Works fire brigades at refineries, depots and tunnels need a small tracked robot that takes a water cannon in where crews can't go. An operator at a safe distance drives it by radio, sees what it sees, aims the water and changes it from jet to fog. An outside pump feeds the cannon through two hoses, which the robot drags behind it.

The robot has to withstand radiant heat for as long as its hoses are charged, even after an emergency stop. That stop must hold the tracks, freeze the cannon and shut off its water. Nothing may stay full of water and freeze. Brigades repair it in their own workshops with ordinary hand tools, so worn parts must come off without dismantling the machine. It is a middle-priced product: cost matters, but comes after reliability.

| Target | Value |
|---|---|
| Volume | 60 a year |
| Mass, ready to run | 265 kg at most |
| Length and width, cannon ahead | 1450 x 850 mm at most |
| Height with everything fitted | 1200 mm at most |
| Water | 2900 L/min at 6.9 bar at the nozzle, 10 bar at the inlets |
| Hoses | two of 65 mm; female quick couplings with 2½ inch BSP thread |
| Jet recoil | no sliding or tipping on level wet concrete (friction 0.5) |
| Aim | 40° each way, 0 to 70° up |
| Hose pull | 2000 N |
| Speed | at least 2.5 km/h |
| Kerbs | 120 mm |
| Running time | 2 h of mixed duty |
| Charging | the stations' 48 V chargers |
| Water and dust | IP66 |
| Grounding | whole weight on one brick, battery unharmed |

# The design

**The recoil rules everything**

At 6.9 bar, 2900 L/min needs a nozzle opening of about 1370 mm². The recoil is 2 x 0.69 x 1370 = 1.9 kN. I estimate the robot at 292 kg, so it weighs 2.86 kN. A level jet would ask a grip of 1.9 / 2.86 = 0.66, and wet concrete gives 0.5.

Ballast would have to bring the weight to 1.9 / 0.5 = 3.8 kN, about 95 kg more, on a machine that is already too heavy. I throttle instead. The controller reads elevation, slope and water pressure, and holds 3.5 bar (960 N) when the barrel is level, rising to 6.9 bar from 30° up. The worst point lies near 20°: 1.59 kN gives 1.49 / (2.86 + 0.54) = 0.44. The price is flow. A level jet gets 2900 x √(3.5 / 6.9) = 2070 L/min.

The tilt axis is only 460 mm above the floor. Level, the throttled jet tips with 960 x 0.46 = 440 N m. The weight resists with 2.86 x 0.353 = 1.01 kN m about the rear road wheels.

**A low hull between two tracks**

Battery, motor drivers and switchgear lie in a sealed steel hull between the tracks. The cannon stands ahead of the middle, and a light housing behind it covers pipework and electronics. The tracks are 540 mm apart, with 580 mm between the outer road wheels, so the robot turns without much scrubbing. The front sprocket's axis is 175 mm up, above a 120 mm kerb.

The belly opening is closed by a 6.35 mm S355 plate, which carries the battery and is also the skid plate. Two upright stops, 30 mm high, rib it and hold the pack lengthwise. There are 4 mm between plate and pack. I estimate that the plate bends less than 1 mm with the robot on a brick.

**Pulling the hoses**

Hoses and rolling ask about 2.3 kN. Each sprocket gets 150 N m at a radius of 111 mm to the track's cords, which makes 2.7 kN for the pair. At 75 rpm that is 3.1 km/h. Each side has a 1.5 kW, 48 V motor with a brake and a 40:1 hollow-shaft reducer.

Bolting the reducers rigidly to the hull would need a true welded wall. Instead each rides on its sprocket shaft, and an arm with a rubber bush takes its torque to a pin 143 mm away: 200 / 0.143 = 1.4 kN at the peak.

A spring holds each idler with 2.25 kN and lets it recoil 10 mm over debris. An adjuster moves fork, spring and rod together by 15 mm either way, so tensioning the track doesn't change the preload.

**A waterway that comes back to the centre**

The simple cannon has its barrel beside the swivel. Even one pipe diameter of offset, 91 mm, would load the pan drive with 1900 x 0.091 = 173 N m. I lead the water up, left, round a half turn and back to the centre line. The barrel's axis then crosses both the pan and the tilt axis, and the drives see weight, seal drag and small errors.

- Pan: a 60 W motor with a 12.5:1 head, a 20:1 worm and 62:20 gears gives 50 N m at 23°/s, over 45° each way. A jet 10 mm off centre asks 19 N m.
- Tilt: the same size of motor with a 36:1 head and a 50:1 worm gives 80 N m at 10°/s, from 0 to 80°. A tilting mass of about 9 kg at 0.2 m asks 18 N m.

The single-start worms have a lead angle of 4.8° and should hold without a brake. A hexagon on each takes a spanner when the power is off. Grease and vibration can still let them slip, so the tilt motor has a brake that closes without power, with a lever that releases it for the spanner. The pan motor needs one too, but it ends 13 mm ahead of the rear housing. Its head is lowered into place from above, so a brake that reached through the housing's front wall would catch on it. A shorter motor, or another way to fit it, has to be worked out. Each swivel runs in two 80 x 110 bearings, 42 mm apart. At 80° the jet passes 156 mm from the pan pair, so its 296 N m alone put 7 kN on each bearing, against a static rating of 24 kN.

**Jet and fog**

The nozzle has a fixed conical baffle and a sliding outer sleeve with teeth for fog. A 1200 N actuator moves the sleeve 25 mm; I estimate that it needs 890 N. The baffle's 1.2 kN pull goes through its stem into a vaned straightener, which bears on a metal shoulder.

**Cooling that nobody can switch off**

Two sprinklers on the mast are fed from upstream of the main valve, through the mast's own tube. They spray whenever a hose is charged, also after a stop. They can't be shut off separately, and I accept that. Drain valves and a weep hole empty the low points.

**What sixty a year allows**

- Hull, frames and covers are laser-cut, folded and welded. That needs no special dies, and the faces that carry the track frames are machined after welding. The dished side panels, 120 a year, are the exception: they justify a simple press tool.
- The waterway's bends and branches are sand-cast in A356 round cores, and its straight feed pipe is stainless tube. Welded tube would need every flange, bearing seat and boss added. The castings need draft, 2 mm of machining stock and open ends for the core.
- Wheels, shafts, sleeves and nozzle parts are turned.
- Tracks, gearmotors, valves, couplings, bearings and electrical units, except the controller board, are bought.

**Power, cables and the stop**

A 48 V, 60 Ah pack holds 2.9 kWh. A converter makes 24 V for the controller, cannon, valve, lamps, camera and radio. The stop button drops the drive contactor, so the track brakes close. It also cuts the supply to the cannon's drives, which closes the tilt brake, and the main valve shuts on its own capacitor. Lamps, camera and radio stay on.

The rear housing has open seams, so each electrical unit in it is sealed by itself. Cables to the belly plate lie in long loops so that it can be let down. A free loop bridges the tilt joint.

**Building and mending it**

Each track frame is built on the bench and bolted on from inside the hull. The gearmotor then slides onto the shaft and pin. The loaded belly plate is raised, the hull wired and its lid closed. Cannon foot, feed line, mast, housing, nose and deck follow, then the cannon's moving heads.

One long screw holds each road wheel, which drops out of the frame once the track is clear of it. A sprocket in one piece would come off only after the track frame's outer plate. Each is therefore cut into two segments, with five and six teeth, that slide off the hub once the track is off. The plate reaches 49 mm ahead of the sprocket's axis, so the six screws sit 64 mm out, where each comes into view as the sprocket turns. Four screws free either cannon head from the casting that carries it.

**Check against the brief**

- Volume: the processes suit 60 a year; output to be tested.
- Mass: missed, at an estimated 292 kg. Taking out 27 kg would also raise the worst grip to 0.48. Road wheels, idlers and the hull lid, with the walls and studs welded to it, must be aluminium instead of steel; their wear, the bearings' hold in warm aluminium, the strength of the studs and the rest of the 27 kg have to be worked out.
- Length and width: met, about 1275 mm with the barrel level and 737 mm over screw heads.
- Height: met, 1066 mm at the sprinklers.
- Water: missed below 30° of elevation because of the throttling. Above that, to be tested: 2900 L/min runs at 12.6 m/s through the 70 mm swivels, and the 3.1 bar allowed for losses is tight. Is 2070 L/min enough for a level jet, or may the robot weigh 390 kg?
- Hoses: met, by two 65 mm female quick couplings with 2½ inch BSP thread.
- Recoil: missed, since a single fault in the controller can let the robot slide. The worst grip is 0.44 by calculation, but the 0.48 at 265 kg leaves little for errors, and both depend on the controller. A level jet slides the robot from 5.2 bar (1.43 kN), and at 265 kg already from 4.7 bar (1.30 kN). A second circuit with its own sensors must stop the tilt drive and shut the main valve before a low jet grows too strong. How early it must act has to be worked out, as the valve turns at 12°/s and needs 7.5 s to close.
- Aim: met, 45° each way and 0 to 80°.
- Hose pull: the drives meet it. On wet concrete it is missed, since grip limits the pull to 0.5 x 2.86 = 1.4 kN. The full pull takes 2.0 / 0.5 = 4.0 kN of weight, or 410 kg. Would 1.3 kN do there, all that 265 kg can grip?
- Speed: met, 3.1 km/h.
- Kerbs: to be tested.
- Running time: to be tested. Two hours allow a mean of 1.4 kW, and steady full towing takes more.
- Charging: the pack's voltage suits; plug and charger settings are to be tested.
- IP66: to be tested on hull and electronics box.
- Grounding: to be tested.
- Heat, worm locking under vibration and draining: to be tested.
- Emergency stop: missed, because nothing but its worm holds the pan drive, and the only stop button sits on the robot, out of the operator's reach. A stop by radio, which also acts when the link fails, has to be worked out. On tracks, tilt and valve the stop is provided for, and to be tested, as is the nozzle actuator's hold without power.
- Radio control, camera picture and the change from jet to fog: to be tested.
- Repair with hand tools: to be tested.
- Cost: not costed.

The model below doesn't have the pan brake, the radio stop, the second valve circuit and the lower mass yet. They hold up its release, and so do the answers on level flow and hose pull.

design.py (build123d, millimetres) builds the pieces and their assembly, and ends with product, the parts list, where each made piece names the folder of its shop programs. Its other words: bodies: what moves as one, the first standing still; joins: how the copies of a body hold; joints: a tree, each at 0 in the pose drawn; stops: copies that meet at the end of a range; couples: gears, screws, belts and cables; springs: their two ends; cables: drawn only; order: each copy with the way it comes from, and how far; show: about six seconds of the product at work; yearly: how many are made in a year; spec: the ratings, loads, sizes and flows of such a product; drives: what moves each axis; tools: tool points with their payload. Part 1 of 6:

FILE: design.py
"""Tracked firefighting robot with an electric water monitor. x is forward, y to the left, z up."""

import math
from functools import cache

from build123d import *


# Stock gauges
ROOF_T, LID_T, SKIN_T, PANEL_T, BRACKET_T, BELLY_T, PLATE_T, RIM_T, PEDESTAL_T, FLANGE_T, SPROCKET_T = 1.21, 1.52, 1.9, 2.28, 3.04, 3.42, 4.76, 6.35, 9.53, 15.88, 19.05

# Threads: major diameter and pitch
PITCH = {3: 0.5, 4: 0.7, 5: 0.8, 6: 1.0, 8: 1.25, 10: 1.5, 12: 1.75, 16: 2.0, 20: 2.5}
CLEAR = {3: 3.4, 4: 4.5, 5: 5.5, 6: 6.6, 8: 9, 10: 11, 12: 13.5, 16: 17.5}
NUT_HOLE = {4: 6, 5: 7, 6: 8, 8: 10.5}  # for the collar of a DIN 929 weld nut
G_QUARTER, G_HALF, G_ONE, G_HOSE = (13.157, 1.337), (20.955, 1.814), (33.249, 2.309), (75.184, 2.309)  # ISO 228 G1/4, G1/2, G1, G2 1/2
GLAND_THREAD, LARGE_GLAND, ADJUSTER_THREAD, VENT_THREAD = (16, 1.5), (20, 1.5), (24, 1.5), (40, 1.5)
TIGHT, SLIP = 0.01, 0.02  # interference of a pressed bearing seat, and play of a sliding one
FOAM_T, SQUEEZED = 3, 2  # closed-cell EPDM, free and fitted
BLIND_HOLE, BLIND_HEAD = 11.2, 14  # of the sealed nuts in the hull

# Running gear
TRACK_Y, TRACK_WIDTH, TRACK_LINKS = 270, 148, 33
CARCASS, CORD, LUG_HIGH, HORN_HIGH = 14, 8, 10, 26
WHEEL_R, SPROCKET_R, SPROCKET_TEETH = 50, 103, 11
WHEEL_Z = LUG_HIGH + CARCASS + WHEEL_R
ROAD_WHEELS = [(x, WHEEL_Z) for x in (-290, 0, 290)]
IDLER, SPROCKET = (-333, 163), (423, 175)
FIRST_CORE = 17  # from the rear road wheel to the first steel core of the lower run
FRAME_OUT = 75  # from the middle of the track to the outside of a frame plate
FRAME_IN = FRAME_OUT - PLATE_T
BLOCK, BLOCK_BORE = 31.75, 24.5
BLOCKS = [(-185, 100), (-86, IDLER[1]), (60, 185), (170, 100)]  # the second holds the track adjuster, the third carries the skid
FORK_LONG, FORK_IN, FORK_OUT, FORK_THREAD, RECOIL, ROD_D, ROD_SHANK = 105, 25, 31.75, 28, 10, 20, 16
TAKE_UP, ADJUSTER_FLATS, ADJUSTER_HEAD, ADJUSTER_NUT = 15, 41.275, 6, (36, 12)  # the idler is set 15 either way, and the spring keeps its preload
SLIDE_BAR, SLIDE_NOTCH = 19.05, 3
RELIEF_WIDE, RELIEF_IN, RELIEF_DEEP, RELIEF_CORNER = 52, 3.5, 10, 10  # in the slide bar's front edge: room for the spring when the idler is set right back
SLIDE = (-250, IDLER[1] - BLOCK / 2 - 0.1 + SLIDE_NOTCH - SLIDE_BAR / 2)
SPRING_WIRE, SPRING_OUTER, SPRING_COILS, SPRING_FREE = 8, 42, 7, 108  # 152 N/mm: its 2.25 kN hold the idler against the 1.95 kN of the drive's rated pull; 860 MPa at the stop
SPRING_FITTED = BLOCKS[1][0] - BLOCK / 2 - ADJUSTER_NUT[1] - TAKE_UP - ADJUSTER_HEAD - IDLER[0] - FORK_LONG
WHEEL_SEAT, IDLER_SEAT, SHAFT_SEAT = 39, 8, FRAME_IN - 20  # from the middle of the track to each pair of bearings
CAP_CIRCLE, CAP_TURN, HUB_CIRCLE, HUB_SCREW = 70, 68, 128, 19
WHEEL_SEAL, IDLER_SEAL, SPROCKET_SEAL = (28, 47, 5), (20, 32, 5), (30, 52, 7)  # lip seals before the sealed bearings: shaft, outside and width
SEAL_GAP = 0.5  # from a lip seal to its bearing, and to the mouth of its bore
HUB_BACK, HUB_FRONT, SHAFT_COLLAR, HUB_GROOVE = -SPROCKET_T / 2 - 12, 27, (36, 6), (28.6, 1.6)  # the hub lies between a collar and a DIN 471 circlip
SHAFT_KEYS, SHAFT_END = [0, -145], -185  # under the hub and in the reducer
GUARD_OUT, GUARD_SCREWS = 356, [(-212, 85), (212, 85)]
GUARD_GAP = GUARD_OUT - BRACKET_T - TRACK_Y - FRAME_OUT

# Hull
HULL_HALF, HULL_REAR, HULL_FRONT, HULL_FLOOR, HULL_TOP = 183, -380, 505, 66, 234
HULL_LINE = [(HULL_REAR, HULL_TOP), (HULL_REAR, 150), (-290, HULL_FLOOR), (410, HULL_FLOOR), (HULL_FRONT, 125), (HULL_FRONT, HULL_TOP)]
HULL_IN, FLOOR_TOP, HULL_BEND = HULL_HALF - PLATE_T, HULL_FLOOR - SQUEEZED, 4
BOSS_HIGH, BOSS_BORE = TRACK_Y - FRAME_OUT - HULL_HALF, 46.1
RIM_WIDE, RIM_TOP = 25, HULL_TOP + RIM_T
HULL_LID_Z = RIM_TOP + SQUEEZED
HULL_LID_TOP = HULL_LID_Z + BELLY_T
RIM_Y, RIM_REAR, RIM_FRONT = HULL_HALF - RIM_WIDE / 2, HULL_REAR + RIM_WIDE / 2, HULL_FRONT - RIM_WIDE / 2
LID_SCREWS = [(x, s * RIM_Y) for x in (-290, -180, 45, 340) for s in (-1, 1)] + [(RIM_FRONT, y) for y in (-150, 0, 150)] + [(RIM_REAR, 0)]
CROSS_SCREWS = [(-66, s * RIM_Y) for s in (-1, 1)]
HOUSING_SCREWS = [(RIM_REAR, s * 160) for s in (-1, 1)]
PEDESTAL_SCREWS = [(x, s * RIM_Y) for x in (141, 206, 271) for s in (-1, 1)]
HULL_GLANDS = [(-120 - s * t * 18, s * 145) for s in (-1, 1) for t in (-1, 1)]  # for converter, drivers, contactor and charging
VENT, BILGE_PLUG = (430, 0), (148, 0)  # in the lid, sheltered by the deck, and in the floor plate
TORQUE_PIN, TORQUE_BUSH, ARM_CIRCLE, ARM_PILOT = (293, 115), (16, 32, 20), 85, 60  # 143 from the sprocket's axis: 1.4 kN at the peak torque
TOW_Z, ISOLATOR, BREAKER = 180, (145, 196), (98, 196)  # in the rear wall
HATCH_REAR, HATCH_FRONT, HATCH_HALF, HATCH_LAP = -264, 362, 156, 13  # the opening in the belly, and from its edge to the screws
FLOOR_SCREWS = [(HATCH_REAR - HATCH_LAP + (HATCH_FRONT - HATCH_REAR + 2 * HATCH_LAP) * k / 4, s * (HATCH_HALF + HATCH_LAP)) for k in range(5) for s in (-1, 0, 1) if s or k in (0, 4)]
BATTERY_X, BATTERY_SIZE, BATTERY_STOP, STRAPS_X, STRAP_Y = -67, (370, 262, 165), (290, 30), (-205, 25), 145
FLOOR_T, PAD_T, BATTERY_GAP = RIM_T, 6, 4  # the robot's whole weight on a brick bends the floor plate by less than 1, at 110 MPa
DRIVERS, DRIVER_FEET, EAR_T = [(265, -105), (265, 105)], [(-82, 0), (82, 0)], 3
CONTACTOR, FUSE, SWITCHGEAR_FEET = (200, 0), (300, 0), [(20, -40), (-20, 40)]

# Rear housing
BODY_HALF, BODY_REAR, BODY_FRONT, BODY_TOP, BODY_CORNER = 365, -436, -46, 582, 16
BODY_IN, REAR_HALF = BODY_HALF - SKIN_T, 344
ROOF_BREAK, ROOF_EAVE, ROOF_R = -113, 540, 75
WINDOW_Z, WINDOW_R, WINDOW_X, DISH_R, DISH_X, DISH_DEEP = 472.5, 78.5, -188, 62, -214, 11
SKIRT_SEAM, SKIRT_REAR, SKIRT_FRONT = -63, 295, 309
LAMP_SLOT, SIDE_LAMP_FEET = (-343, 342), (-40, 40)
HINGES_X, HINGE_LONG, HINGE_Y, HINGE_Z, LID_OPEN = (-383, -177), 24, 361.5, 580.6, 127
HINGE_KNUCKLE, HINGE_PLAY = 12, 0.8  # leaves and flaps are welded on apart, and the end play takes up their spacing
SHELF_Z = 312
SHELF_TOP = SHELF_Z + PANEL_T
BUTTONS, DISPLAY, CHARGER, STOP = [(205, 548), (148, 548), (-108, 548)], (78, 547), (-50, 541), (-162, 538)
DISPLAY_SCREWS = [(-40, 0), (40, 0)]
ANTENNA_X, ANTENNA_Z, ANTENNA_Y, ANTENNA_APART, ANTENNA_HIGH = -462, 366, 312, 52, 628
ANTENNA_FEET, COAX_HOLE = [(-18, 16), (18, 16)], (262, 348)
REFLECTORS = [(s * 272, 312) for s in (-1, 1)]
MOTOR_WINDOW, WINDOW_SCREWS, JUNCTION, JUNCTION_FEET, JUNCTION_SIZE = (-114, 481), [(-55, 0), (55, 0)], (-100, 407), [(-39, 0), (39, 0)], (64, 42, 34)  # on the front wall

# Deck
DECK_Z, DECK_HALF, DECK_NOSE, OPENING_HALF, OPENING_FRONT, CREASE = 381, 330, 514, 100, 353, 3
DECK_UNDER = DECK_Z - SKIN_T
DECK_SCREWS, DECK_REAR_SCREWS, SEAM_SCREWS = [(499, 50), (490, 153), (471, 252)], [(-24, 130), (-24, 270)], [(378, 12), (455, 12)]
RAIL_R, RAIL_Z, RAIL_TURN = 36, 364, 140
RAIL_SCREWS, SKIRT_SCREWS, RAIL_NOSE_SCREW = [(-55, 321), (-55, 350)], [(-70, 321), (-70, 350)], (434, 347)
NOSE_STUDS, HEADLAMPS = [(y, 215) for y in (-120, -40, 40, 120)], [(-90, 320), (90, 320)]
CONDUIT, CONDUIT_SCREWS = (295, -129), [(a * 19, b * 19) for a in (-1, 1) for b in (-1, 1)]

# Mast
MAST_D, MAST_WALL, MAST_R, MAST_BEND, BRACE_D, BRACE_WALL = 38.1, 2.4, 47.6, (-257, 976), 19.05, 1.6
REAR_LEAN, FRONT_LEAN = 8, 1.5
BRACES = [(898, 822), (740, 804), (726, 602)]  # heights at the rear leg and at the front leg
CROSS_Z, CROSS_HALF, SPRINKLER_Y = 989, 104, 143
CROSS_DRAIN = (85, 3)  # place and size of the weep hole under the cross tube: 2 L/min while it sprays, and empty in a minute after
STAND_TOP, STAND_HALF = 470, 110
MAST_FOOT = STAND_TOP + RIM_T
MAST_SCREWS = [(x, s * 42) for x in (-395, -175) for s in (-1, 1)]
STAND_STUDS = [(x, s * 127) for x in (-330, -180) for s in (-1, 1)]
LID_POSTS, MAGNET_HIGH = [(-265, -42), (-265, 42)], 6
SHROUD_R, SHROUD_SCREWS, CAMERA_SCREWS = 34, [(6, z) for z in (-6, -22, -81)], [(-19, -48), (19, -48)]

# Feed line
PIPE_Z, PIPE_D, PIPE_WALL = 323, 76.2, 3
FORK_X, SPLAY, BRANCH, NECK = -409, 40, 66, 94
VALVE_LONG, VALVE_CIRCLE = 46, 152.4  # EN 558 wafer valve DN80, between flanges drilled to ASME B16.5 3 inch class 150
VALVE_X, FLANGE_X = FORK_X + NECK + VALVE_LONG / 2, FORK_X + NECK + VALVE_LONG
PIPE_FOOT_STUDS = [(FLANGE_X - 15, s * 88) for s in (-1, 1)]
COOLING_X, COOLING_BOSS, CHECK_LIFT = 45, 60, 16
DRAIN_BOSS, PORT_X, PORT_D, PORT_LONG = 52, -125, 18.5, 12  # under the fork, and the two sockets in the feed pipe
ADAPTER_LONG, ADAPTER_STEP, INSERT_SEAT, WASHER_GAP = 42, 20, 4, 2.5

# Monitor. Heights in a swivel are measured from the face of its elbow.
WAY_D, WAY_BORE, COLLAR_D, ELBOW_R = 91, 76, 100, 56
SOCKET_D, SOCKET_DEEP, PILOT_LONG, RING_ROOT, RING_GROOVE, JOINT_CIRCLE, JOINT_SCREWS, SLEEVE_SCREWS = 80, 12, 11, 75.2, 4, 90, 6, 12
LEAD_IN = (1.5 * math.tan(math.radians(30)), 1.5)  # wide and deep, where an O-ring enters a bore
PAN_X, PAN_Z, TILT_X, TILT_Y, TILT_Z, ELEVATION = 206, 507, 363, 66, 460, 35
RISER, WELD_Y, BEND_START = 62, 60, -78
WELD_SPIGOT, WELD_DEEP, WELD_BEVEL = 84, 3, 2.5  # between pan elbow and return bend
BEND_SPAN = math.hypot(TILT_X - PAN_X, PAN_Z + RISER - TILT_Z)
BEND_LUGS, LUG_OUT, LUG_HALF = [-8, -64, -128], 51, 27
SWIVEL_D, SWIVEL_WIDE = 110, 16
UPPER_SEAT, GEAR_MID, LOWER_SEAT, CASE_FOOT, SLEEVE_END, SEAL_Z = -27, -40, -69, -63, -85, -80
SEAL_GROOVE, DRY_BORE, WET_BORE = 84.8, 80.3, 82  # the O-ring stands in the casting and runs on the stainless sleeve; the wet bore is coated, and too wide for a crevice
SLEEVE_KEY, PINION_KEY = (8, 5, 25), (6, 6, 18)  # DIN 6885; two on the pinion shaft, with 50 MPa on their bronze flanks at the peak torque
NECK_DRAIN = (49, -96)  # at the lowest point of the swan neck: below the tilt axis, and along it
SPIGOT_TOP, CLIP_ROOM, WEEP_Z, WIPER_SEAT = CASE_FOOT + 8, LOWER_SEAT - 5.5, LOWER_SEAT - 3, -6
CASE_FLANGE, STOCK, DRAFT, CONE, PRINT = 15, 2, 1.5, 6, 35  # machining stock, draft of walls and of end faces, and core prints of the castings
MODULE, BACKLASH, WORM_D = 2, 0.2, 24
WORM_LEAD = math.pi * MODULE
TILT_TEETH, PAN_TEETH, PINION_TEETH, PAN_WHEEL_TEETH = 50, 62, 20, 20
TOWER_Y = MODULE * (PAN_TEETH + PINION_TEETH) / 2
PAN_WORM_Y, PAN_WORM_Z = TOWER_Y + (WORM_D + PAN_WHEEL_TEETH * MODULE) / 2, -16
TILT_WORM_Y = (WORM_D + TILT_TEETH * MODULE) / 2
PAN_CHAMBER, TILT_CHAMBER, PAN_RIM, TILT_RIM, TOWER_BORE, TOWER_TOP, BUSH_LONG = 132, SWIVEL_D + SLIP, 84, 66, 47, 3, 8
MOTOR_FACE, MOTOR_SIDE, MOTOR_OFFSET, MOTOR_HEAD, WORM_END = -73, 80, 10, 64, 43
MOTOR_SCREWS = [(a * 34.5, b * 34.5) for a in (-1, 1) for b in (-1, 1)]
PAN_BOLTS, TILT_BOLTS = (150, (35, 145, 205, 335)), (121, (320, 25, 90, 155))  # bolt circle and angles
PAN_SPOT_FACE = 20  # takes the whole top off each bolt's boss, so that the gauge passes at full elevation
TILT_CLOCK = 60  # where the key of the tilt sleeve stands
BASE_R, BASE_INLET, BASE_FEET = 75, -110, [(a * 45, b * 56) for a in (-1, 1) for b in (-1, 1)]
PEDESTAL_TOP = HULL_LID_TOP + PEDESTAL_T
DRAIN_X, DRAIN_Z, PLUG, PLUG_OUT = 66, -118, (6, -138), 56
HANDLE_PAD, HANDLE_Y, HANDLE_EYE, HANDLE_SCREWS = 112, 8, 54, [(0, -22), (0, 22)]

# Nozzle. Lengths run along the barrel from the tilt axis.
OUTLET, GAUGE = 78, (46, 52)
NOZZLE_D, NOZZLE_BORE, MOUTH, STROKE = 84, 64, 291, 25
BELL, BAFFLE_GAP = 7, 7.4  # mouth and baffle are cones of 45 degrees; the 1370 mm2 between them pass 2900 L/min at 6.9 bar
VANES_D, VANES_PRESS, VANES_REAR, VANES_FRONT, VANES_LAND = 66, 0.1, 150, 180, 62
SLEEVE_REAR, SLEEVE_RING, SLEEVE_TIP, SLEEVE_SEALS, SLEEVE_PIN, SLEEVE_NIPPLE = 215, 284, 309, (243, 259), 294, (112, 270)
SLEEVE_BORE, TAIL_D, TAIL_REAR, GUIDES, GUIDE_WIDE, GUIDE_T = 84.6, 90, 199, (230, 285), 6.3, 1.5  # the sleeve covers both guide rings through its whole stroke
CLAMP_REAR, CLAMP_LONG, CLAMP_GRIP, CLAMP_TOP, CLAMP_SCREWS, CLAMP_SPLIT = 178, 31.75, 19, 54, (-55, 55), 1
TONGUE_SCREW, TONGUE_WIDE = (-21, 236), 24
BRACKET_REAR, BRACKET_SCREWS, ACTUATOR_SCREWS, ACTUATOR_Y = 121, [(-24, 200), (24, 200)], [(-18, 76), (18, 76), (0, 96)], 80
LAMP_SCREW, LAMP_BACK = (-138, 22), (-142, 72, 245)

# Electronics box and radio shelf
BOX, BOX_SIZE, BOX_MOUNTS, MOUNT_HIGH = (-250, -230), (330, 210), [(a * 156, y) for a in (-1, 1) for y in (-92, 30)], 15
HOOD_SIZE, HOOD_SCREWS = (282, 200, 70), [(a * 156, y) for a in (-1, 1) for y in (-66, 4, 76)]
BOX_GLANDS = [(22 * k - 122, 57 + 26 * (k % 2)) for k in range(10)]  # one for each cable, over the hull's lid and clear of the track
BOARD_AT, BOARD_SIZE, BOARD_T, BOARD_SCREWS, BOARD_POST = (56, -27), (160, 136), 1.6, [(x, s * 63) for x in (-75, 10, 75) for s in (-1, 1)] + [(10, 12)], 10
BOARD_CORNER = 3
BOARD_PLUGS = {"supply": (-72, -46), "radio": (-72, -22), "stop": (-72, -4), "panel": (-72, 18), "drives": (-72, 42), "side lamps": (-44, 60), "headlamps": (-22, 60),
               "pressure": (-6, 60), "valve": (30, 60), "monitor": (72, -22)}
HOOD_GASKET = (294, 205, 6)  # outside, and its width
CONVERTER_AT, CONVERTER_FEET = (-83, -40), [(-44, 0), (44, 0)]
CONVERTER_SEAL = (5.7, 10, 1)  # a bonded washer M5 under each of its screws keeps the box tight
RADIO, DETECTOR, UNIT_FEET = (-300, 295), (-150, 285), [(-35, 0), (35, 0)]

SIDES = (-1, 1)  # right, left
TOP, SIDE, FRONT = Plane.XY, Plane.XZ, Plane.YZ  # sketches in (x, y), (x, z) and (y, z); SIDE faces the right
UP, DOWN, AHEAD, BACK, LEFT, RIGHT = (0, 0, 1), (0, 0, -1), (1, 0, 0), (-1, 0, 0), (0, 1, 0), (0, -1, 0)
CUT, KEEP = Mode.SUBTRACT, Mode.INTERSECT


# ---- Sketches and features


def polar(radius, angle):
    return radius * math.cos(math.radians(angle)), radius * math.sin(math.radians(angle))


def circle_of(diameter, count, start=0):
    return [polar(diameter / 2, start + 360 * k / count) for k in range(count)]


def around(centre, spots):
    return [(centre[0] + u, centre[1] + v) for u, v in spots]


def frame(origin, axis=UP, x=None):
    return Plane(origin, x_dir=x, z_dir=axis)


def outline(points):
    """A face through (u, v) corners. A third number rounds the corner, or chamfers it if negative."""
    corners = []
    for before, corner, after in zip([points[-1], *points], points, [*points[1:], points[0]]):
        p, size = Vector(corner[:2]), corner[2] if len(corner) > 2 else 0
        a, b = (Vector(before[:2]) - p).normalized(), (Vector(after[:2]) - p).normalized()
        half = math.radians(a.get_angle(b)) / 2
        back = size / math.tan(half) if size > 0 else -size
        crown = p + (a + b).normalized() * size * (1 / math.sin(half) - 1) if size > 0 else None
        corners.append((p + a * back, crown, p + b * back))
    edges = []
    for (start, crown, end), following in zip(corners, corners[1:] + corners[:1]):
        if crown is not None:
            edges.append(Edge.make_three_point_arc(start, crown, end))
        elif (end - start).length > 1e-6:
            edges.append(Edge.make_line(start, end))
        if (following[0] - end).length > 1e-6:
            edges.append(Edge.make_line(end, following[0]))
    face = Face(Wire(edges))
    return face if face.normal_at().Z > 0 else -face


def rectangle(u0, u1, v0, v1, corner=0):
    return [(u0, v0, corner), (u1, v0, corner), (u1, v1, corner), (u0, v1, corner)]


def centred(long, wide, corner=0, at=(0, 0)):
    return rectangle(at[0] - long / 2, at[0] + long / 2, at[1] - wide / 2, at[1] + wide / 2, corner)


def both_u(points):
    """The corners, and their mirror image across u = 0."""
    return points + [(-p[0], *p[1:]) for p in reversed(points) if p[0]]


def both_v(points):
    """The corners, and their mirror image across v = 0."""
    return points + [(p[0], -p[1], *p[2:]) for p in reversed(points) if p[1]]


def folded(points, thick, radius):
    """The section of a folded sheet that lies to the left of a line. radius is inside each bend, unless its corner has its own."""
    line = [Vector(p[:2]) for p in points]
    lefts = [Vector(a.Y - b.Y, b.X - a.X).normalized() for a, b in zip(line, line[1:])]
    near, far = [], []
    for k, p in enumerate(line):
        a, b = lefts[max(k - 1, 0)], lefts[min(k, len(lefts) - 1)]
        q, inside, turn = p + (a + b) * (thick / (1 + a.dot(b))), points[k][2] if len(points[k]) > 2 else radius, a.cross(b).Z
        bent = abs(turn) > 1e-9
        near.append((p.X, p.Y, bent * (inside + thick * (turn > 0))))
        far.append((q.X, q.Y, bent * (inside + thick * (turn < 0))))
    return near + far[::-1]


def prism(plane, points, start, end, mode=Mode.ADD):
    """Extrudes an outline from one height above its plane to another."""
    extrude(plane.offset(start) * outline(points), end - start, dir=plane.z_dir, mode=mode)


def turn(points, plane=TOP, mode=Mode.ADD):
    """Revolves a (radius, height) outline about the plane's normal."""
    revolve(plane * (SIDE * outline(points)), Axis(plane.origin, plane.z_dir), mode=mode)


def rounds(plane, spots, diameter, start, end, mode=Mode.ADD):
    """Round bosses from one height above the plane to another."""
    with Locations(plane.offset((start + end) / 2)), Locations(*spots):
        Cylinder(diameter / 2, abs(end - start), mode=mode)


def holes(plane, spots, diameter, start, end):
    rounds(plane, spots, diameter, start, end, CUT)


def tapped(plane, spots, diameter, depth, pitch=None):
    """Blind tapped holes down from the plane, drilled three pitches deeper."""
    pitch = pitch or PITCH[diameter]
    core, floor = round(diameter - pitch, 1) / 2, -depth - 3 * pitch
    section = outline([(0, 0), (diameter / 2, 0), (diameter / 2, -depth), (core, -depth), (core, floor), (0, floor - 0.6 * core)])
    with Locations(plane), Locations(*spots):
        add(Solid.revolve(SIDE * section, 360, Axis.Z), mode=CUT)


def flange(plane, start, end, thick, radius, angle, flat):
    """Folds a flange on the edge from start to end of a sheet that lies on the plane, to the left of that edge. A positive angle folds it up."""
    a, b = (plane.from_local_coords(Vector(p)) for p in (start, end))
    along, outer = (b - a).normalized(), radius + thick * (angle > 0)
    back = outer * math.tan(math.radians(abs(angle)) / 2)
    section = folded([(0, 0), (back, 0), (back + polar(back + flat, angle)[0], polar(back + flat, angle)[1])], thick, radius)
    prism(Plane(b, x_dir=along.cross(plane.z_dir), z_dir=-along), section, 0, (b - a).length)


def hexagon(across_flats):
    return circle_of(across_flats / math.cos(math.radians(30)), 6)


def ring_groove(outer, root, middle, wide=RING_GROOVE):
    """The corners of an O-ring groove in a rising outside profile."""
    return [(outer / 2, middle - wide / 2), (root / 2, middle - wide / 2), (root / 2, middle + wide / 2), (outer / 2, middle + wide / 2)]


def keyseat(radius, middle, wide, deep, long):
    """A closed keyseat on the +x side of a shaft along z."""
    prism(FRONT, centred(wide, long, wide / 2, (0, middle)), radius - deep, radius + 1, CUT)


def mirrored(piece):
    with BuildPart() as other:
        add(piece.mirror(SIDE))
    return other.part


# ---- Standard parts

HEADS = {  # head diameter or width across flats, and height
    "ISO4762": {3: (5.5, 3), 4: (7, 4), 5: (8.5, 5), 6: (10, 6), 8: (13, 8), 10: (16, 10)},
    "ISO7380": {3: (5.7, 1.65), 4: (7.6, 2.2), 5: (9.5, 2.75), 6: (10.5, 3.3), 8: (14, 4.4), 10: (17.5, 5.5)},
    "ISO4017": {8: (13, 5.3), 10: (16, 6.4), 12: (18, 7.5), 16: (24, 10)},
}


@cache
def make_screw(standard, d, long):
    wide, high = HEADS[standard][d]
    with BuildPart() as screw:
        turn([(0, 0), (0, -long), (d / 2, -long, -min(0.6, 0.12 * d)), (d / 2, 0)])
        if standard == "ISO4017":
            prism(TOP, hexagon(wide), 0, high)
        elif standard == "ISO4762":
            turn([(0, 0), (wide / 2, 0), (wide / 2, high, -0.05 * wide), (0, high)])
            prism(TOP, hexagon(0.8 * d), 0.45 * high, high, CUT)
        else:
            turn([(0, 0), (wide / 2, 0), (wide / 2, 0.15 * high), (0.45 * wide, 0.4 * high), (0.22 * wide, high), (0, high)])
            prism(TOP, hexagon(0.6 * d), 0.4 * high, high, CUT)
    return screw.part


@cache
def make_countersunk_screw(d, long):
    """ISO 10642, from the top of its head."""
    with BuildPart() as screw:
        turn([(0, 0), (0, -long), (d / 2, -long, -0.6), (d / 2, -0.62 * d), (1.12 * d, 0)])
        prism(TOP, hexagon(round(0.6 * d)), -0.4 * d, 0, CUT)
    return screw.part


@cache
def make_nut(d, across_flats, high):
    with BuildPart() as nut:
        prism(TOP, hexagon(across_flats), 0, high)
        holes(TOP, [(0, 0)], d, 0, high)
    return nut.part


WELD_NUTS = {4: (9, 3.5, 0.65), 5: (10, 4, 0.7), 6: (11, 5, 0.75), 8: (14, 6.5, 0.9)}  # DIN 929: across flats, height, and height of the collar
NUTS = {4: (7, 3.2), 5: (8, 4.7), 6: (10, 5.2), 8: (13, 6.8), 12: (18, 10.8), 16: (24, 14.8)}  # ISO 4032


@cache
def make_weld_nut(d):
    """Its collar centres it in the sheet."""
    across_flats, high, collar_high = WELD_NUTS[d]
    with BuildPart() as nut:
        prism(TOP, hexagon(across_flats), 0, high)
        rounds(TOP, [(0, 0)], NUT_HOLE[d] - 0.1, -collar_high, 0)
        holes(TOP, [(0, 0)], d, -collar_high, high)
    return nut.part


@cache
def make_stud(d, long):
    with BuildPart() as stud:
        turn([(0, 0), (d / 2, 0), (d / 2, long, -0.6), (0, long)])
    return stud.part


@cache
def make_ring(bore, outside, high):
    """Washers, bushes, bearing rings and seals."""
    with BuildPart() as ring:
        turn(rectangle(bore / 2, outside / 2, 0, high))
    return ring.part


def make_lip_seal(shaft, outside, wide):
    return make_ring(shaft - 0.4, outside + 0.1, wide)


@cache
def make_pin(d, long):
    with BuildPart() as pin:
        turn([(0, 0), (0, -long), (d / 2, -long, -0.6), (d / 2, 0)])
    return pin.part


@cache
def make_dowel(d, long):
    with BuildPart() as dowel:
        turn([(0, 0), (d / 2, 0, -d / 10), (d / 2, long, -d / 10), (0, long)])
    return dowel.part


@cache
def make_o_ring(bore, cord):
    with BuildPart() as ring:
        Torus((bore + cord) / 2, cord / 2)
    return ring.part


@cache
def make_key(wide, high, long):
    """DIN 6885 form A, lying along z on the floor of its seat at x = 0."""
    with BuildPart() as key:
        prism(FRONT, centred(wide, long, wide / 2), 0, high)
    return key.part


@cache
def make_circlip(groove, outside, thick):
    """DIN 471."""
    with BuildPart() as clip:
        turn(rectangle(groove / 2, outside / 2, 0, thick))
        prism(TOP, rectangle(-outside, 0, -4, 4), 0, thick, CUT)
    return clip.part


@cache
def make_bore_circlip():
    """DIN 472 for a 32 mm bore."""
    with BuildPart() as clip:
        turn(rectangle(13.4, 16.85, 0, 1.2))
        prism(TOP, rectangle(0, 20, -4, 4), 0, 1.2, CUT)
    return clip.part


@cache
def make_gland():
    with BuildPart() as gland:
        turn([(5, -8), (8, -8), (8, 0), (7.6, 0), (7.6, 5.5), (10.6, 5.5), (10.6, 19), (7.6, 25), (5, 25)])
        prism(TOP, hexagon(19), 0, 3.5)
        holes(TOP, [(0, 0)], 10, -8, 25)
    return gland.part


@cache
def make_large_gland():
    with BuildPart() as gland:
        turn([(6.5, -9), (10, -9), (10, 0), (9.6, 0), (9.6, 6), (13, 6), (13, 21), (9.6, 28), (6.5, 28)])
        prism(TOP, hexagon(24), 0, 4)
        holes(TOP, [(0, 0)], 13, -9, 28)
    return gland.part


BEARINGS = {  # bore, outside of the inner ring, outside, width
    "6002": (15, 20.4, 32, 9), "6201": (12, 18.4, 32, 10), "6204": (20, 28.6, 47, 14),
    "6205": (25, 33.6, 52, 15), "6804": (20, 23.8, 32, 7), "6916": (80, 91, SWIVEL_D, SWIVEL_WIDE),
}


def make_inner_ring(number):
    bore, between, _, wide = BEARINGS[number]
    return make_ring(bore, between, wide)


def make_outer_ring(number):
    _, between, outside, wide = BEARINGS[number]
    return make_ring(between + 0.1, outside, wide)


@cache
def make_sealed_ring(number, outer):
    """A ring of a 2RS bearing."""
    bore, between, outside, wide = BEARINGS[number]
    play, back, band = 0.05 * outer, (outside if outer else bore) / 2, (between + outside - 1) / 2
    with BuildPart() as ring:
        turn([(back, 0), (between / 2 + play, 0), *ring_groove(between + 2 * play, band + 2 * play, wide / 2, wide / 2 + 2 * play), (between / 2 + play, wide), (back, wide)])
    return ring.part


# ---- Running gear. Round pieces lie along z, outward from the middle of their track.

TRACK_WHEELS = [(*ROAD_WHEELS[0], WHEEL_R), (*ROAD_WHEELS[-1], WHEEL_R), (*SPROCKET, SPROCKET_R), (*IDLER, WHEEL_R)]


@cache
def track_line(outward):
    """The closed line round the wheels, so far outside the track's inner face."""
    pairs = list(zip(TRACK_WHEELS, TRACK_WHEELS[1:] + TRACK_WHEELS[:1]))
    normals = [math.degrees(math.atan2(b[1] - a[1], b[0] - a[0]) - math.acos((a[2] - b[2]) / math.dist(a[:2], b[:2]))) for a, b in pairs]
    edges = []
    for (a, b), here, following in zip(pairs, normals, normals[1:] + normals[:1]):
        start, *arc = [Vector(w[:2]) + Vector(polar(w[2] + outward, angle)) for w, angle in ((a, here), (b, here), (b, here + (following - here) % 360 / 2), (b, following))]
        edges += [Edge.make_line(start, arc[0]), Edge.make_three_point_arc(*arc)]
    return edges


def track_station(link):
    """On the inner face at that link: x along the track, z outward. Steel cores lie at whole links, sprocket holes between."""
    total = sum(edge.length for edge in track_line(CORD))
    run = (FIRST_CORE + link * total / TRACK_LINKS) % total
    for edge in track_line(CORD):
        if run <= edge.length:
            p, way = edge.position_at(run / edge.length), edge.tangent_at(run / edge.length)
            return frame((p.X, 0, p.Y), (way.Y, 0, -way.X), (way.X, 0, way.Y)).offset(-CORD)
        run -= edge.length


def tapered(foot, tip, start, end):
    """A block between two rectangles."""
    return Solid.make_loft([(TOP.offset(z) * outline(points)).outer_wire() for points, z in ((foot, start), (tip, end))], ruled=True)


@cache
def make_track():
    half, tread = TRACK_WIDTH / 2, CARCASS + LUG_HIGH
    bar = tapered(rectangle(-16, 16, 13, half - 1), rectangle(-6, 6, 17, half - 8), CARCASS - 3, tread)
    lug = bar + tapered(rectangle(0, 24, 36, 58), rectangle(0, 19, 43, 51), CARCASS - 7, tread)  # with its spur
    with BuildPart() as track:
        extrude(SIDE * Face(Wire(track_line(CARCASS)), [Wire(track_line(0))]), half, both=True)
        with Locations(*[track_station(k) for k in range(TRACK_LINKS)]):
            add(lug)
            for s in SIDES:  # guide horns
                add(tapered(centred(24, 17, at=(0, s * 22.5)), centred(9, 9, at=(0, s * 20.5)), 2, -HORN_HIGH))
        with Locations(*[track_station(k + 0.5) for k in range(TRACK_LINKS)]):
            add(lug, rotation=(0, 0, 180))
            add(tapered(centred(30, 23), centred(36, 23), -4, CARCASS + 2), mode=CUT)
    return track.part


def sprocket_turn():
    """The angle at which a tooth stands in the middle of the foremost hole."""
    hole = max((track_station(k + 0.5).origin for k in range(TRACK_LINKS)), key=lambda p: p.X)
    return math.degrees(math.atan2(hole.Z - SPROCKET[1], hole.X - SPROCKET[0]))


HUB_RIM, HUB_SPOTS, MUD_SPOTS, MUD_HOLE = HUB_CIRCLE / 2 + 9, circle_of(HUB_CIRCLE, 6), circle_of(132, 6, 30), 44  # the screws are reached ahead of the frame's outer plate


def sprocket_segment(way):
    """The joint runs through the shaft's axis, so that each segment slides off the hub, and ends between two teeth."""
    tooth = both_v([(SPROCKET_R - 6, 14), (SPROCKET_R + 13, 5.5, 3)])
    with BuildPart() as segment:
        with BuildSketch(TOP.offset(-SPROCKET_T / 2)):
            Circle(SPROCKET_R)
            with PolarLocations(0, SPROCKET_TEETH):
                add(outline(tooth))
        extrude(amount=SPROCKET_T)
        holes(TOP, [(0, 0)], 50.3, -10, 10)
        holes(TOP, HUB_SPOTS, CLEAR[8], -10, 10)
        holes(TOP, MUD_SPOTS, MUD_HOLE, -10, 10)
        prism(TOP, both_v([(way * 0.2, 66), (26 + way * 0.2, 130), (way * 130, 130)]), -10, 10, KEEP)
    return segment.part


@cache
def make_short_segment():
    """Five teeth."""
    return sprocket_segment(1)


@cache
def make_long_segment():
    """Six teeth."""
    return sprocket_segment(-1)


@cache
def make_sprocket_hub():
    seat = -SPROCKET_T / 2
    with BuildPart() as hub:
        turn([(15, HUB_BACK, -0.5), (HUB_RIM, HUB_BACK, -1), (HUB_RIM, seat, -0.5), (25, seat), (25, HUB_FRONT, -1), (15, HUB_FRONT, -0.5)])
        prism(TOP, rectangle(0, 18.3, -4, 4), -30, 30, CUT)
        holes(TOP, HUB_SPOTS, 8, -30, seat)
        holes(TOP, MUD_SPOTS, MUD_HOLE, -30, seat)
        holes(frame((0, 0, HUB_SCREW), LEFT), [(0, 0)], 8, 0, 26)
    return hub.part


@cache
def make_sprocket_shaft():
    journal, inner, seat = 12.5 + TIGHT / 2, -SHAFT_SEAT - 15, 14.98
    collar_r, collar_back = SHAFT_COLLAR[0] / 2, HUB_BACK - SHAFT_COLLAR[1]
    with BuildPart() as shaft:
        turn([(0, SHAFT_END), (12.48, SHAFT_END, -1), (12.48, inner - 1), (journal, inner), (journal, -SHAFT_SEAT), (seat, -SHAFT_SEAT, -0.5), (seat, collar_back), (collar_r, collar_back, -0.5),
              (collar_r, HUB_BACK, -0.5), (seat, HUB_BACK), *ring_groove(2 * seat, HUB_GROOVE[0], HUB_FRONT + HUB_GROOVE[1] / 2, HUB_GROOVE[1]), (seat, SHAFT_SEAT, -0.5),
              (journal, SHAFT_SEAT), (journal, -inner, -1), (0, -inner)])
        for radius, middle in zip((15, 12.5), SHAFT_KEYS):
            keyseat(radius, middle, 8, 4, 40)
        tapped(frame((0, 0, SHAFT_END), DOWN), [(0, 0)], 10, 22)
    return shaft.part


HOUSING_MOUTH = SHAFT_SEAT - SPROCKET_SEAL[2] - 2 * SEAL_GAP


def bearing_housing(nose):
    """A flange for a 6205 inside a frame plate, with its nose through the plate and a lip seal toward the sprocket."""
    seat = 26 - TIGHT / 2
    turn([(seat, HOUSING_MOUTH, -0.5), (30, HOUSING_MOUTH, -0.5), (30, SHAFT_SEAT), (42, SHAFT_SEAT, -1), (42, FRAME_IN, -0.5), (23, FRAME_IN), *nose, (22, SHAFT_SEAT + 17), (22, SHAFT_SEAT + 15),
          (seat, SHAFT_SEAT + 15)])
    holes(TOP, circle_of(CAP_CIRCLE, 3), 8, SHAFT_SEAT, FRAME_IN)


@cache
def make_bearing_cap():
    with BuildPart() as cap:
        bearing_housing([(23, FRAME_OUT + 4, -1.5), (0, FRAME_OUT + 4), (0, SHAFT_SEAT + 17)])
    return cap.part


SEAL_FACE, NOSE_RING, NOSE_ROOT = 99, FRAME_OUT + 6, 41.3  # the nose passes through the hull


@cache
def make_seal_housing():
    with BuildPart() as housing:
        bearing_housing([*ring_groove(46, NOSE_ROOT, NOSE_RING), (23, SEAL_FACE, -1), (17.5, SEAL_FACE, -0.5), (17.5, SEAL_FACE - 7), (13.5, SEAL_FACE - 7), (13.5, SHAFT_SEAT + 17)])
    return housing.part


WHEEL_FACE = WHEEL_SEAT + 14  # of a 6204
WHEEL_DISH = WHEEL_FACE + WHEEL_SEAL[2] + 2 * SEAL_GAP


@cache
def make_road_wheel():
    seat = 23.5 - TIGHT / 2
    with BuildPart() as wheel:
        turn(both_v([(15, WHEEL_SEAT - 1), (20.5, WHEEL_SEAT - 1), (20.5, WHEEL_SEAT), (seat, WHEEL_SEAT), (seat, WHEEL_DISH, -0.5), (43, WHEEL_DISH, 2), (43, 66, -1),
                     (WHEEL_R, 66, -1.5), (WHEEL_R, 33), (22, 33)]))
    return wheel.part


@cache
def make_wheel_axle():
    """Hollow: one bolt from outside holds it, so a wheel drops out with the frame in place."""
    journal = 10 + TIGHT / 2
    with BuildPart() as axle:
        turn(both_v([(4.25, FRAME_IN), (9.98, FRAME_IN, -0.8), (9.98, WHEEL_FACE), (journal, WHEEL_FACE - 0.4), (journal, WHEEL_SEAT), (12.5, WHEEL_SEAT, -0.5)]))
    return axle.part


def seal_sleeve(bore, outside, start, end):
    with BuildPart() as sleeve:
        turn([(bore / 2, start), (outside / 2, start, -0.5), (outside / 2, end, -0.5), (bore / 2, end)])
    return sleeve.part


@cache
def make_wheel_spacer():
    """Between a bearing's inner ring and the frame plate: the pair of them holds the wheel sideways, and the lip seals run on them."""
    return seal_sleeve(20, WHEEL_SEAL[0], WHEEL_FACE, FRAME_IN)


IDLER_AXLE_END, IDLER_FACE = 48, IDLER_SEAT + 9
IDLER_HUB = IDLER_FACE + IDLER_SEAL[2] + 2 * SEAL_GAP


@cache
def make_idler():
    seat = 16 - TIGHT / 2
    with BuildPart() as idler:
        turn(both_v([(14, IDLER_SEAT), (seat, IDLER_SEAT), (seat, IDLER_HUB, -0.5), (22, IDLER_HUB, -0.5), (22, 11), (WHEEL_R, 11, -2)]))
    return idler.part


@cache
def make_idler_axle():
    """Each nut clamps a prong of the fork, a spacer and a bearing's inner ring against the collar."""
    journal, end = 7.5 + TIGHT / 2, FORK_IN - 0.5
    with BuildPart() as axle:
        turn(both_v([(0, IDLER_AXLE_END), (6, IDLER_AXLE_END, -1.2), (6, end), (7.48, end, -0.5), (7.48, IDLER_FACE), (journal, IDLER_FACE - 0.4), (journal, IDLER_SEAT), (10, IDLER_SEAT, -0.3)]))
    return axle.part


@cache
def make_idler_spacer():
    return seal_sleeve(15, IDLER_SEAL[0], IDLER_FACE, FORK_IN)


@cache
def make_idler_fork():
    web = WHEEL_R + 6
    with BuildPart() as fork:
        prism(TOP, both_v([(FORK_LONG, BLOCK / 2), (-14, BLOCK / 2, 9), (-14, 6.1), (6.1, 6.1, 6.1)]), -FORK_OUT, FORK_OUT)
        prism(SIDE, rectangle(-30, web, -FORK_IN, FORK_IN, 8), -BLOCK, BLOCK, CUT)
        tapped(FRONT.offset(FORK_LONG), [(0, 0)], ROD_D, FORK_THREAD)
    return fork.part


ADJUSTER_LONG = ADJUSTER_HEAD + 2 * (TAKE_UP + ADJUSTER_NUT[1]) + BLOCK + 1.25
ROD_NUT = SPRING_FITTED + ADJUSTER_LONG  # from the fork to the nut that sets the spring's preload
ROD_REAR, ROD_FRONT, ROD_NECK, ADJUSTER_NECK = -25, ROD_NUT + 28, 16.4, 21.8


@cache
def make_push_rod():
    stop, stud, shank = SPRING_FITTED - RECOIL, ROD_D / 2, ROD_SHANK / 2
    with BuildPart() as rod:
        turn([(0, ROD_REAR), (stud, ROD_REAR, -1.6), (stud, -4), (ROD_NECK / 2, -4), (ROD_NECK / 2, 0), (12, 0, -0.5), (12, stop, -0.5), (shank, stop), (shank, ROD_FRONT, -1.3), (0, ROD_FRONT)])
    return rod.part


@cache
def make_track_adjuster():
    """Seats the spring and guides the push rod. Its two nuts move fork, spring and rod together, to tension the track or to slacken it."""
    thread, neck, bore = ADJUSTER_THREAD[0] / 2, ADJUSTER_NECK / 2, ROD_SHANK + 0.5
    with BuildPart() as adjuster:
        prism(TOP, hexagon(ADJUSTER_FLATS), 0, ADJUSTER_HEAD)
        turn([(0, ADJUSTER_HEAD), (neck, ADJUSTER_HEAD), (neck, ADJUSTER_HEAD + 3), (thread, ADJUSTER_HEAD + 3), (thread, ADJUSTER_LONG, -1), (0, ADJUSTER_LONG)])
        holes(TOP, [(0, 0)], bore, 0, ADJUSTER_LONG)
    return adjuster.part


@cache
def make_slide_bar():
    """Carries the fork against the track's downward pull, keeps it upright, and guides it sideways in a notch."""
    with BuildPart() as bar:
        Box(SLIDE_BAR, SLIDE_BAR, 2 * FRAME_IN)
        prism(SIDE, rectangle(SLIDE_BAR / 2 - SLIDE_NOTCH, SLIDE_BAR, -FORK_OUT - 0.6, FORK_OUT + 0.6), -SLIDE_BAR, SLIDE_BAR, CUT)
        prism(FRONT, rectangle(SLIDE_BAR / 2 - RELIEF_IN, 1.5 * SLIDE_BAR, -RELIEF_WIDE / 2, RELIEF_WIDE / 2, RELIEF_CORNER), SLIDE_BAR / 2 - RELIEF_DEEP, SLIDE_BAR, CUT)
        for way in (UP, DOWN):
            tapped(frame((0, 0, 0), way).offset(FRAME_IN), [(0, 0)], 8, 14)
    return bar.part


@cache
def make_recoil_spring():
    return make_ring(SPRING_OUTER - 2 * SPRING_WIRE, SPRING_OUTER, SPRING_FITTED)


@cache
def make_frame_block():
    with BuildPart() as block:
        Box(BLOCK, BLOCK, 2 * FRAME_IN)
        holes(FRONT, [(0, 0)], BLOCK_BORE, -BLOCK, BLOCK)
        for way in (UP, DOWN):
            tapped(frame((0, 0, 0), way).offset(FRAME_IN), [(0, 0)], 10, 22)
    return block.part


@cache
def make_track_skid():
    run = track_line(0)[4]
    top = lambda u: (run @ 0).Y + (BLOCKS[2][0] + u - (run @ 0).X) * (run % 0).Y / (run % 0).X - BLOCKS[2][1]
    jaw, seat = BLOCK / 2 + 0.1, BLOCK / 2
    with BuildPart() as skid:
        prism(TOP, [(-55, top(-55), 16), (-55, seat + 12, 5), (-jaw - 10, seat - 8), (-jaw, seat - 8), (-jaw, seat), (jaw, seat), (jaw, seat - 8),
                    (jaw + 10, seat - 8), (55, seat + 12, 5), (55, top(55), 16)], -11, 11)
        holes(TOP, [(s * (jaw - 1), seat - 1) for s in SIDES], 8.5, -11, 11)  # the corners of the block
        tapped(frame((0, seat, 0), RIGHT), [(0, 0)], 12, 28)
    return skid.part


SKID_SEAT = 4


@cache
def make_skid_bush():
    """Centres the skid's bolt in its frame block."""
    with BuildPart() as bush:
        turn([(6.5, -20), (BLOCK_BORE / 2 - 0.15, -20, -0.5), (BLOCK_BORE / 2 - 0.15, 0), (15, 0), (15, SKID_SEAT, -0.5), (6.5, SKID_SEAT)])
    return bush.part


FRAME_TOP = 227
FRAME_FOLD = [(470, FRAME_TOP - PLATE_T - 5), (276, FRAME_TOP - PLATE_T - 5)]


def frame_plate(plane, axle_hole):
    prism(plane, [(-262, 176, 10), (-322, 120, 15), (-314, 50, 20), (-262, 50, 10), (-250, 72, 10), (-40, 72, 10), (-26, 48, 16), (26, 48, 16), (40, 72, 10),
                  (250, 72, 10), (264, 46, 18), (325, 46, 20), (472, 122, 15), *FRAME_FOLD, (255, 217), (60, 205)], 0, PLATE_T)
    for s in SIDES:  # for a spanner on the adjuster's nuts
        prism(plane, centred(22, 72, 8, (BLOCKS[1][0] + s * (BLOCK / 2 + 10), IDLER[1] - 19)), 0, PLATE_T, CUT)
    holes(plane, ROAD_WHEELS, axle_hole, 0, PLATE_T)
    holes(plane, [SLIDE, *around(SPROCKET, circle_of(CAP_CIRCLE, 3, CAP_TURN))], CLEAR[8], 0, PLATE_T)
    holes(plane, BLOCKS, CLEAR[10], 0, PLATE_T)
    holes(plane, [SPROCKET], 46.3, 0, PLATE_T)


@cache
def make_inner_plate():
    with BuildPart() as plate:
        frame_plate(SIDE.offset(-PLATE_T / 2), NUT_HOLE[8])
    return plate.part


@cache
def make_right_outer_plate():
    plane = SIDE.offset(TRACK_Y + FRAME_IN)
    with BuildPart() as plate:
        frame_plate(plane, CLEAR[8])
        flange(plane, *FRAME_FOLD, PLATE_T, 5, -90, 32)
        holes(plane, GUARD_SCREWS, CLEAR[6], 0, PLATE_T)
    return plate.part


@cache
def make_left_outer_plate():
    return mirrored(make_right_outer_plate())


@cache
def make_right_guard():
    plane, fold = SIDE.offset(GUARD_OUT - BRACKET_T), [(235, 220), (-295, 179)]
    with BuildPart() as guard:
        prism(plane, [*fold, (-342, 175, 42), (-342, 108, 10), (-272, 108, 14), (-272, 62, 9), (-20, 62, 8), (-20, 109, 19), (20, 109, 19), (20, 62, 8),
                      (272, 62, 10), (272, 108, 14), (331, 108, 14), (331, 227, 74)], 0, BRACKET_T)
        flange(plane, *fold, BRACKET_T, 3, -90, 17)
        holes(plane, GUARD_SCREWS, CLEAR[6], 0, BRACKET_T)
    return guard.part

@cache
def make_left_guard():
    return mirrored(make_right_guard())


@cache
def make_guard_standoff():
    with BuildPart() as standoff:
        turn([(3, 0), (11, 0), (11, GUARD_GAP, -0.5), (3, GUARD_GAP)])
    return standoff.part


# Each reducer rides on its sprocket shaft. Only its torque goes into the hull, by an arm with a rubber bush, so the welded wall needn't be true.
REDUCER_FACE, REDUCER_LONG, REDUCER_SPIGOT, QUILL_WEB, ARM_T = -110, 100, 3, 8, PEDESTAL_T
REDUCER_BACK, REDUCER_MID = REDUCER_FACE - REDUCER_LONG, REDUCER_FACE - REDUCER_LONG / 2 - 2
ARM_LONG, ARM_TURN = math.dist(SPROCKET, TORQUE_PIN), math.degrees(math.atan2(TORQUE_PIN[1] - SPROCKET[1], TORQUE_PIN[0] - SPROCKET[0]))
ARM_BOLTS, ARM_DOWELS, DOWEL_DEEP = circle_of(ARM_CIRCLE, 4, 45), circle_of(ARM_CIRCLE, 2), 11
BUSH_BACK = REDUCER_FACE + (ARM_T - TORQUE_BUSH[2]) / 2
PIN_COLLAR = HULL_IN - TRACK_Y - BUSH_BACK - TORQUE_BUSH[2]


@cache
def make_drive_motor():
    face = TOP.offset(REDUCER_FACE)
    with BuildPart() as motor:
        prism(TOP, centred(116, 112, 14), REDUCER_BACK, REDUCER_FACE)
        turn([(0, 58), (42, 58), (42, 70), (49, 70), (49, 200), (44, 200), (44, 250, 6), (0, 250)], frame((0, 0, REDUCER_MID), BACK))
        turn([(0, 0), (ARM_PILOT / 2 - 0.03, 0), (ARM_PILOT / 2 - 0.03, REDUCER_SPIGOT, -0.5), (0, REDUCER_SPIGOT)], face)
        holes(TOP, [(0, 0)], 40.1, REDUCER_BACK, REDUCER_FACE + REDUCER_SPIGOT)
        holes(TOP, [(0, 0)], 60.1, REDUCER_MID - 10.1, REDUCER_MID + 10.1)
        tapped(face, ARM_BOLTS, 8, 18)
        holes(face, ARM_DOWELS, 8, -DOWEL_DEEP, 0)
    return motor.part


@cache
def make_drive_quill():
    """A screw through its fixing disc draws it against the end of the shaft."""
    web = SHAFT_END - QUILL_WEB
    with BuildPart() as quill:
        turn([(12.5, REDUCER_FACE + REDUCER_SPIGOT, -0.5), (20, REDUCER_FACE + REDUCER_SPIGOT), (20, REDUCER_BACK), (12.5, REDUCER_BACK), (12.5, web), (CLEAR[10] / 2, web), (CLEAR[10] / 2, SHAFT_END),
              (12.5, SHAFT_END)])
        turn(rectangle(19, 30, REDUCER_MID - 10, REDUCER_MID + 10))
        prism(TOP, rectangle(0, 15.8, -4, 4), SHAFT_END, REDUCER_FACE + REDUCER_SPIGOT, CUT)
    return quill.part


@cache
def make_torque_arm():
    """The same on both sides, turned over. Two dowels take the reducer's torque, with 2.4 kN each at its peak."""
    hub, eye, pin = 55, 24, polar(ARM_LONG, ARM_TURN)
    lean = math.degrees(math.acos((hub - eye) / ARM_LONG))
    with BuildPart() as arm:
        with BuildSketch(TOP.offset(-ARM_T / 2)):
            Circle(hub)
            with Locations(pin):
                Circle(eye)
            add(outline([polar(hub, ARM_TURN - lean), *around(pin, [polar(eye, ARM_TURN - lean), polar(eye, ARM_TURN + lean)]), polar(hub, ARM_TURN + lean)]))
        extrude(amount=ARM_T)
        for points, size in (([(0, 0)], ARM_PILOT), ([pin], TORQUE_BUSH[1]), (ARM_BOLTS, CLEAR[8]), (ARM_DOWELS, 8)):
            holes(TOP, points, size, -ARM_T, ARM_T)
    return arm.part


@cache
def make_torque_bush():
    """Rubber between two steel sleeves, of which the inner one is the longer."""
    bore, outside, long = TORQUE_BUSH
    with BuildPart() as bush:
        turn(both_v([(bore / 2, long / 2), (bore / 2 + 2.5, long / 2), (bore / 2 + 2.5, long / 2 - 2), (outside / 2 + 0.04, long / 2 - 2, -0.5)]))
    return bush.part


@cache
def make_torque_pin():
    """Seal-welded in the hull's side; z = 0 lies on the inside of the wall."""
    shank, end = TORQUE_BUSH[0] / 2 - 0.02, PIN_COLLAR + TORQUE_BUSH[2] - 0.5
    with BuildPart() as pin:
        turn([(0, -PLATE_T), (8, -PLATE_T), (8, 0), (15, 0), (15, PIN_COLLAR, -0.5), (shank, PIN_COLLAR), (shank, end, -1), (0, end)])
        tapped(TOP.offset(end), [(0, 0)], 8, 16)
    return pin.part


# ---- Hull and what it holds

HATCH = rectangle(HATCH_REAR, HATCH_FRONT, -HATCH_HALF, HATCH_HALF, 12)
FLOOR_PLAN = rectangle(HATCH_REAR - 24, HATCH_FRONT + 24, -HULL_HALF, HULL_HALF, 6)
FLOOR_UNDER, FLOOR_SINK = FLOOR_TOP - FLOOR_T, 13.84  # an ISO 10642 M6 head lies 0.2 deep
TOW_SEAT = HULL_REAR + BELLY_T + RIM_T


@cache
def make_hull_belly():
    with BuildPart() as belly:
        prism(SIDE, folded(HULL_LINE, BELLY_T, HULL_BEND), -HULL_IN, HULL_IN)
        prism(TOP, HATCH, HULL_FLOOR, HULL_FLOOR + BELLY_T, CUT)
        holes(TOP, FLOOR_SCREWS, BLIND_HOLE, HULL_FLOOR, HULL_FLOOR + BELLY_T)
        for centre, size in (((0, TOW_Z), CLEAR[16]), (ISOLATOR, 30.3), (BREAKER, 12.3)):
            holes(FRONT, [centre], size, HULL_REAR, HULL_REAR + BELLY_T)
    return belly.part


@cache
def make_floor_plate():
    """The robot's skid plate, with nothing proud of it. With the robot on trestles, it is let down on a jack with battery, fuse, contactor and drivers on it."""
    with BuildPart() as plate:
        prism(TOP, FLOOR_PLAN, FLOOR_UNDER, FLOOR_TOP)
        with Locations(frame((0, 0, FLOOR_UNDER), DOWN, AHEAD)), Locations(*FLOOR_SCREWS):
            CounterSinkHole(CLEAR[6] / 2, FLOOR_SINK / 2, counter_sink_angle=90)
        holes(TOP, [BILGE_PLUG], G_QUARTER[0], FLOOR_UNDER, FLOOR_TOP)
    return plate.part


@cache
def make_bilge_plug():
    """DIN 906 R1/4, from its outer face."""
    with BuildPart() as plug:
        turn([(0, 0), (0, -10), (G_QUARTER[0] / 2, -10, -0.6), (G_QUARTER[0] / 2, 0)])
        prism(TOP, hexagon(7), -5, 0, CUT)
    return plug.part


@cache
def make_floor_gasket():
    with BuildPart() as gasket:
        prism(TOP, FLOOR_PLAN, FLOOR_TOP, FLOOR_TOP + FOAM_T)
        prism(TOP, HATCH, FLOOR_TOP, FLOOR_TOP + FOAM_T, CUT)
        holes(TOP, FLOOR_SCREWS, BLIND_HEAD + 0.5, FLOOR_TOP, FLOOR_TOP + FOAM_T)
    return gasket.part


@cache
def make_blind_nut():
    """Seal-welded in the hull. Its head lies in the gasket and takes the screw's force."""
    shank = BLIND_HOLE / 2 - 0.1
    with BuildPart() as nut:
        turn([(0, -16), (shank, -16), (shank, 0), (BLIND_HEAD / 2, 0), (BLIND_HEAD / 2, SQUEEZED), (0, SQUEEZED)])
        tapped(TOP.offset(SQUEEZED), [(0, 0)], 6, 11.5)
    return nut.part


@cache
def make_tow_doubler():
    with BuildPart() as doubler:
        prism(FRONT, rectangle(-80, 80, 156, 222, 6), HULL_REAR + BELLY_T, TOW_SEAT)
        holes(FRONT, [(0, TOW_Z)], CLEAR[16], HULL_REAR, TOW_SEAT)
    return doubler.part


@cache
def make_hull_side():
    half = PLATE_T / 2
    with BuildPart() as side:
        prism(SIDE, [HULL_LINE[0], *[(*p, HULL_BEND + BELLY_T) for p in HULL_LINE[1:-1]], HULL_LINE[-1]], -half, half)
        holes(SIDE, BLOCKS, CLEAR[10], -half, half)
        holes(SIDE, [TORQUE_PIN], 16.2, -half, half)
        holes(SIDE, [SPROCKET], 47.5, -half, half)
    return side.part


@cache
def make_hull_boss():
    """The four of a side are faced in one plane after welding."""
    with BuildPart() as boss:
        turn([(5.5, 0), (15.5, 0), (15.5, BOSS_HIGH, -1), (5.5, BOSS_HIGH)])
    return boss.part


@cache
def make_shaft_boss():
    """Pilots the track frame, and is the bore for the O-ring on its seal housing. It is bored after welding, square to the hull bosses' faces."""
    with BuildPart() as boss:
        turn([(BOSS_BORE / 2, 0), (27.5, 0), (27.5, BOSS_HIGH - 0.5), (BOSS_BORE / 2, BOSS_HIGH - 0.5, -1)])
    return boss.part


HULL_PLAN = rectangle(HULL_REAR, HULL_FRONT, -HULL_HALF, HULL_HALF, 3)
HULL_MOUTH = rectangle(HULL_REAR + RIM_WIDE, HULL_FRONT - RIM_WIDE, RIM_WIDE - HULL_HALF, HULL_HALF - RIM_WIDE, 12)
RIM_SCREWS = LID_SCREWS + CROSS_SCREWS + HOUSING_SCREWS + PEDESTAL_SCREWS


def hull_cover(start, end, hole):
    prism(TOP, HULL_PLAN, start, end)
    holes(TOP, RIM_SCREWS, hole, start, end)


@cache
def make_hull_rim():
    with BuildPart() as rim:
        hull_cover(HULL_TOP, RIM_TOP, BLIND_HOLE)
        prism(TOP, HULL_MOUTH, HULL_TOP, RIM_TOP, CUT)
    return rim.part


@cache
def make_hull_gasket():
    with BuildPart() as gasket:
        hull_cover(RIM_TOP, RIM_TOP + FOAM_T, BLIND_HEAD + 0.5)
        prism(TOP, HULL_MOUTH, RIM_TOP, RIM_TOP + FOAM_T, CUT)
    return gasket.part


@cache
def make_hull_lid():
    with BuildPart() as lid:
        hull_cover(HULL_LID_Z, HULL_LID_TOP, CLEAR[6])
        for points, size in ((HULL_GLANDS[:3], GLAND_THREAD), (HULL_GLANDS[3:], LARGE_GLAND), ([VENT], VENT_THREAD)):
            holes(TOP, points, size[0] + 0.3, HULL_LID_Z, HULL_LID_TOP)
    return lid.part


@cache
def make_hull_vent():
    """The hull breathes through its membrane as it warms and is quenched, and its cap lifts to let out the gas of a failing cell. Its own gasket seals it on the lid."""
    with BuildPart() as vent:
        turn([(15, -12), (VENT_THREAD[0] / 2, -12), (VENT_THREAD[0] / 2, 0), (21, 0), (21, 14), (25, 14), (25, 22, 3), (0, 22), (0, 10), (15, 10)])
        prism(TOP, hexagon(46), 0, 7)
        holes(TOP, [(0, 0)], 30, 0, 7)
    return vent.part


@cache
def make_well_wall():
    """Bears the deck, and keeps what the track throws up away from the monitor's foot."""
    rear, top = BODY_FRONT + 9, DECK_UNDER - 0.3
    with BuildPart() as wall:
        prism(SIDE, [(rear, HULL_LID_TOP), (496, HULL_LID_TOP), (496, 368, 12), (450, 368), (440, top), (5, top), (-5, 368), (rear, 368, 5)], -SKIN_T / 2, SKIN_T / 2)
    return wall.part
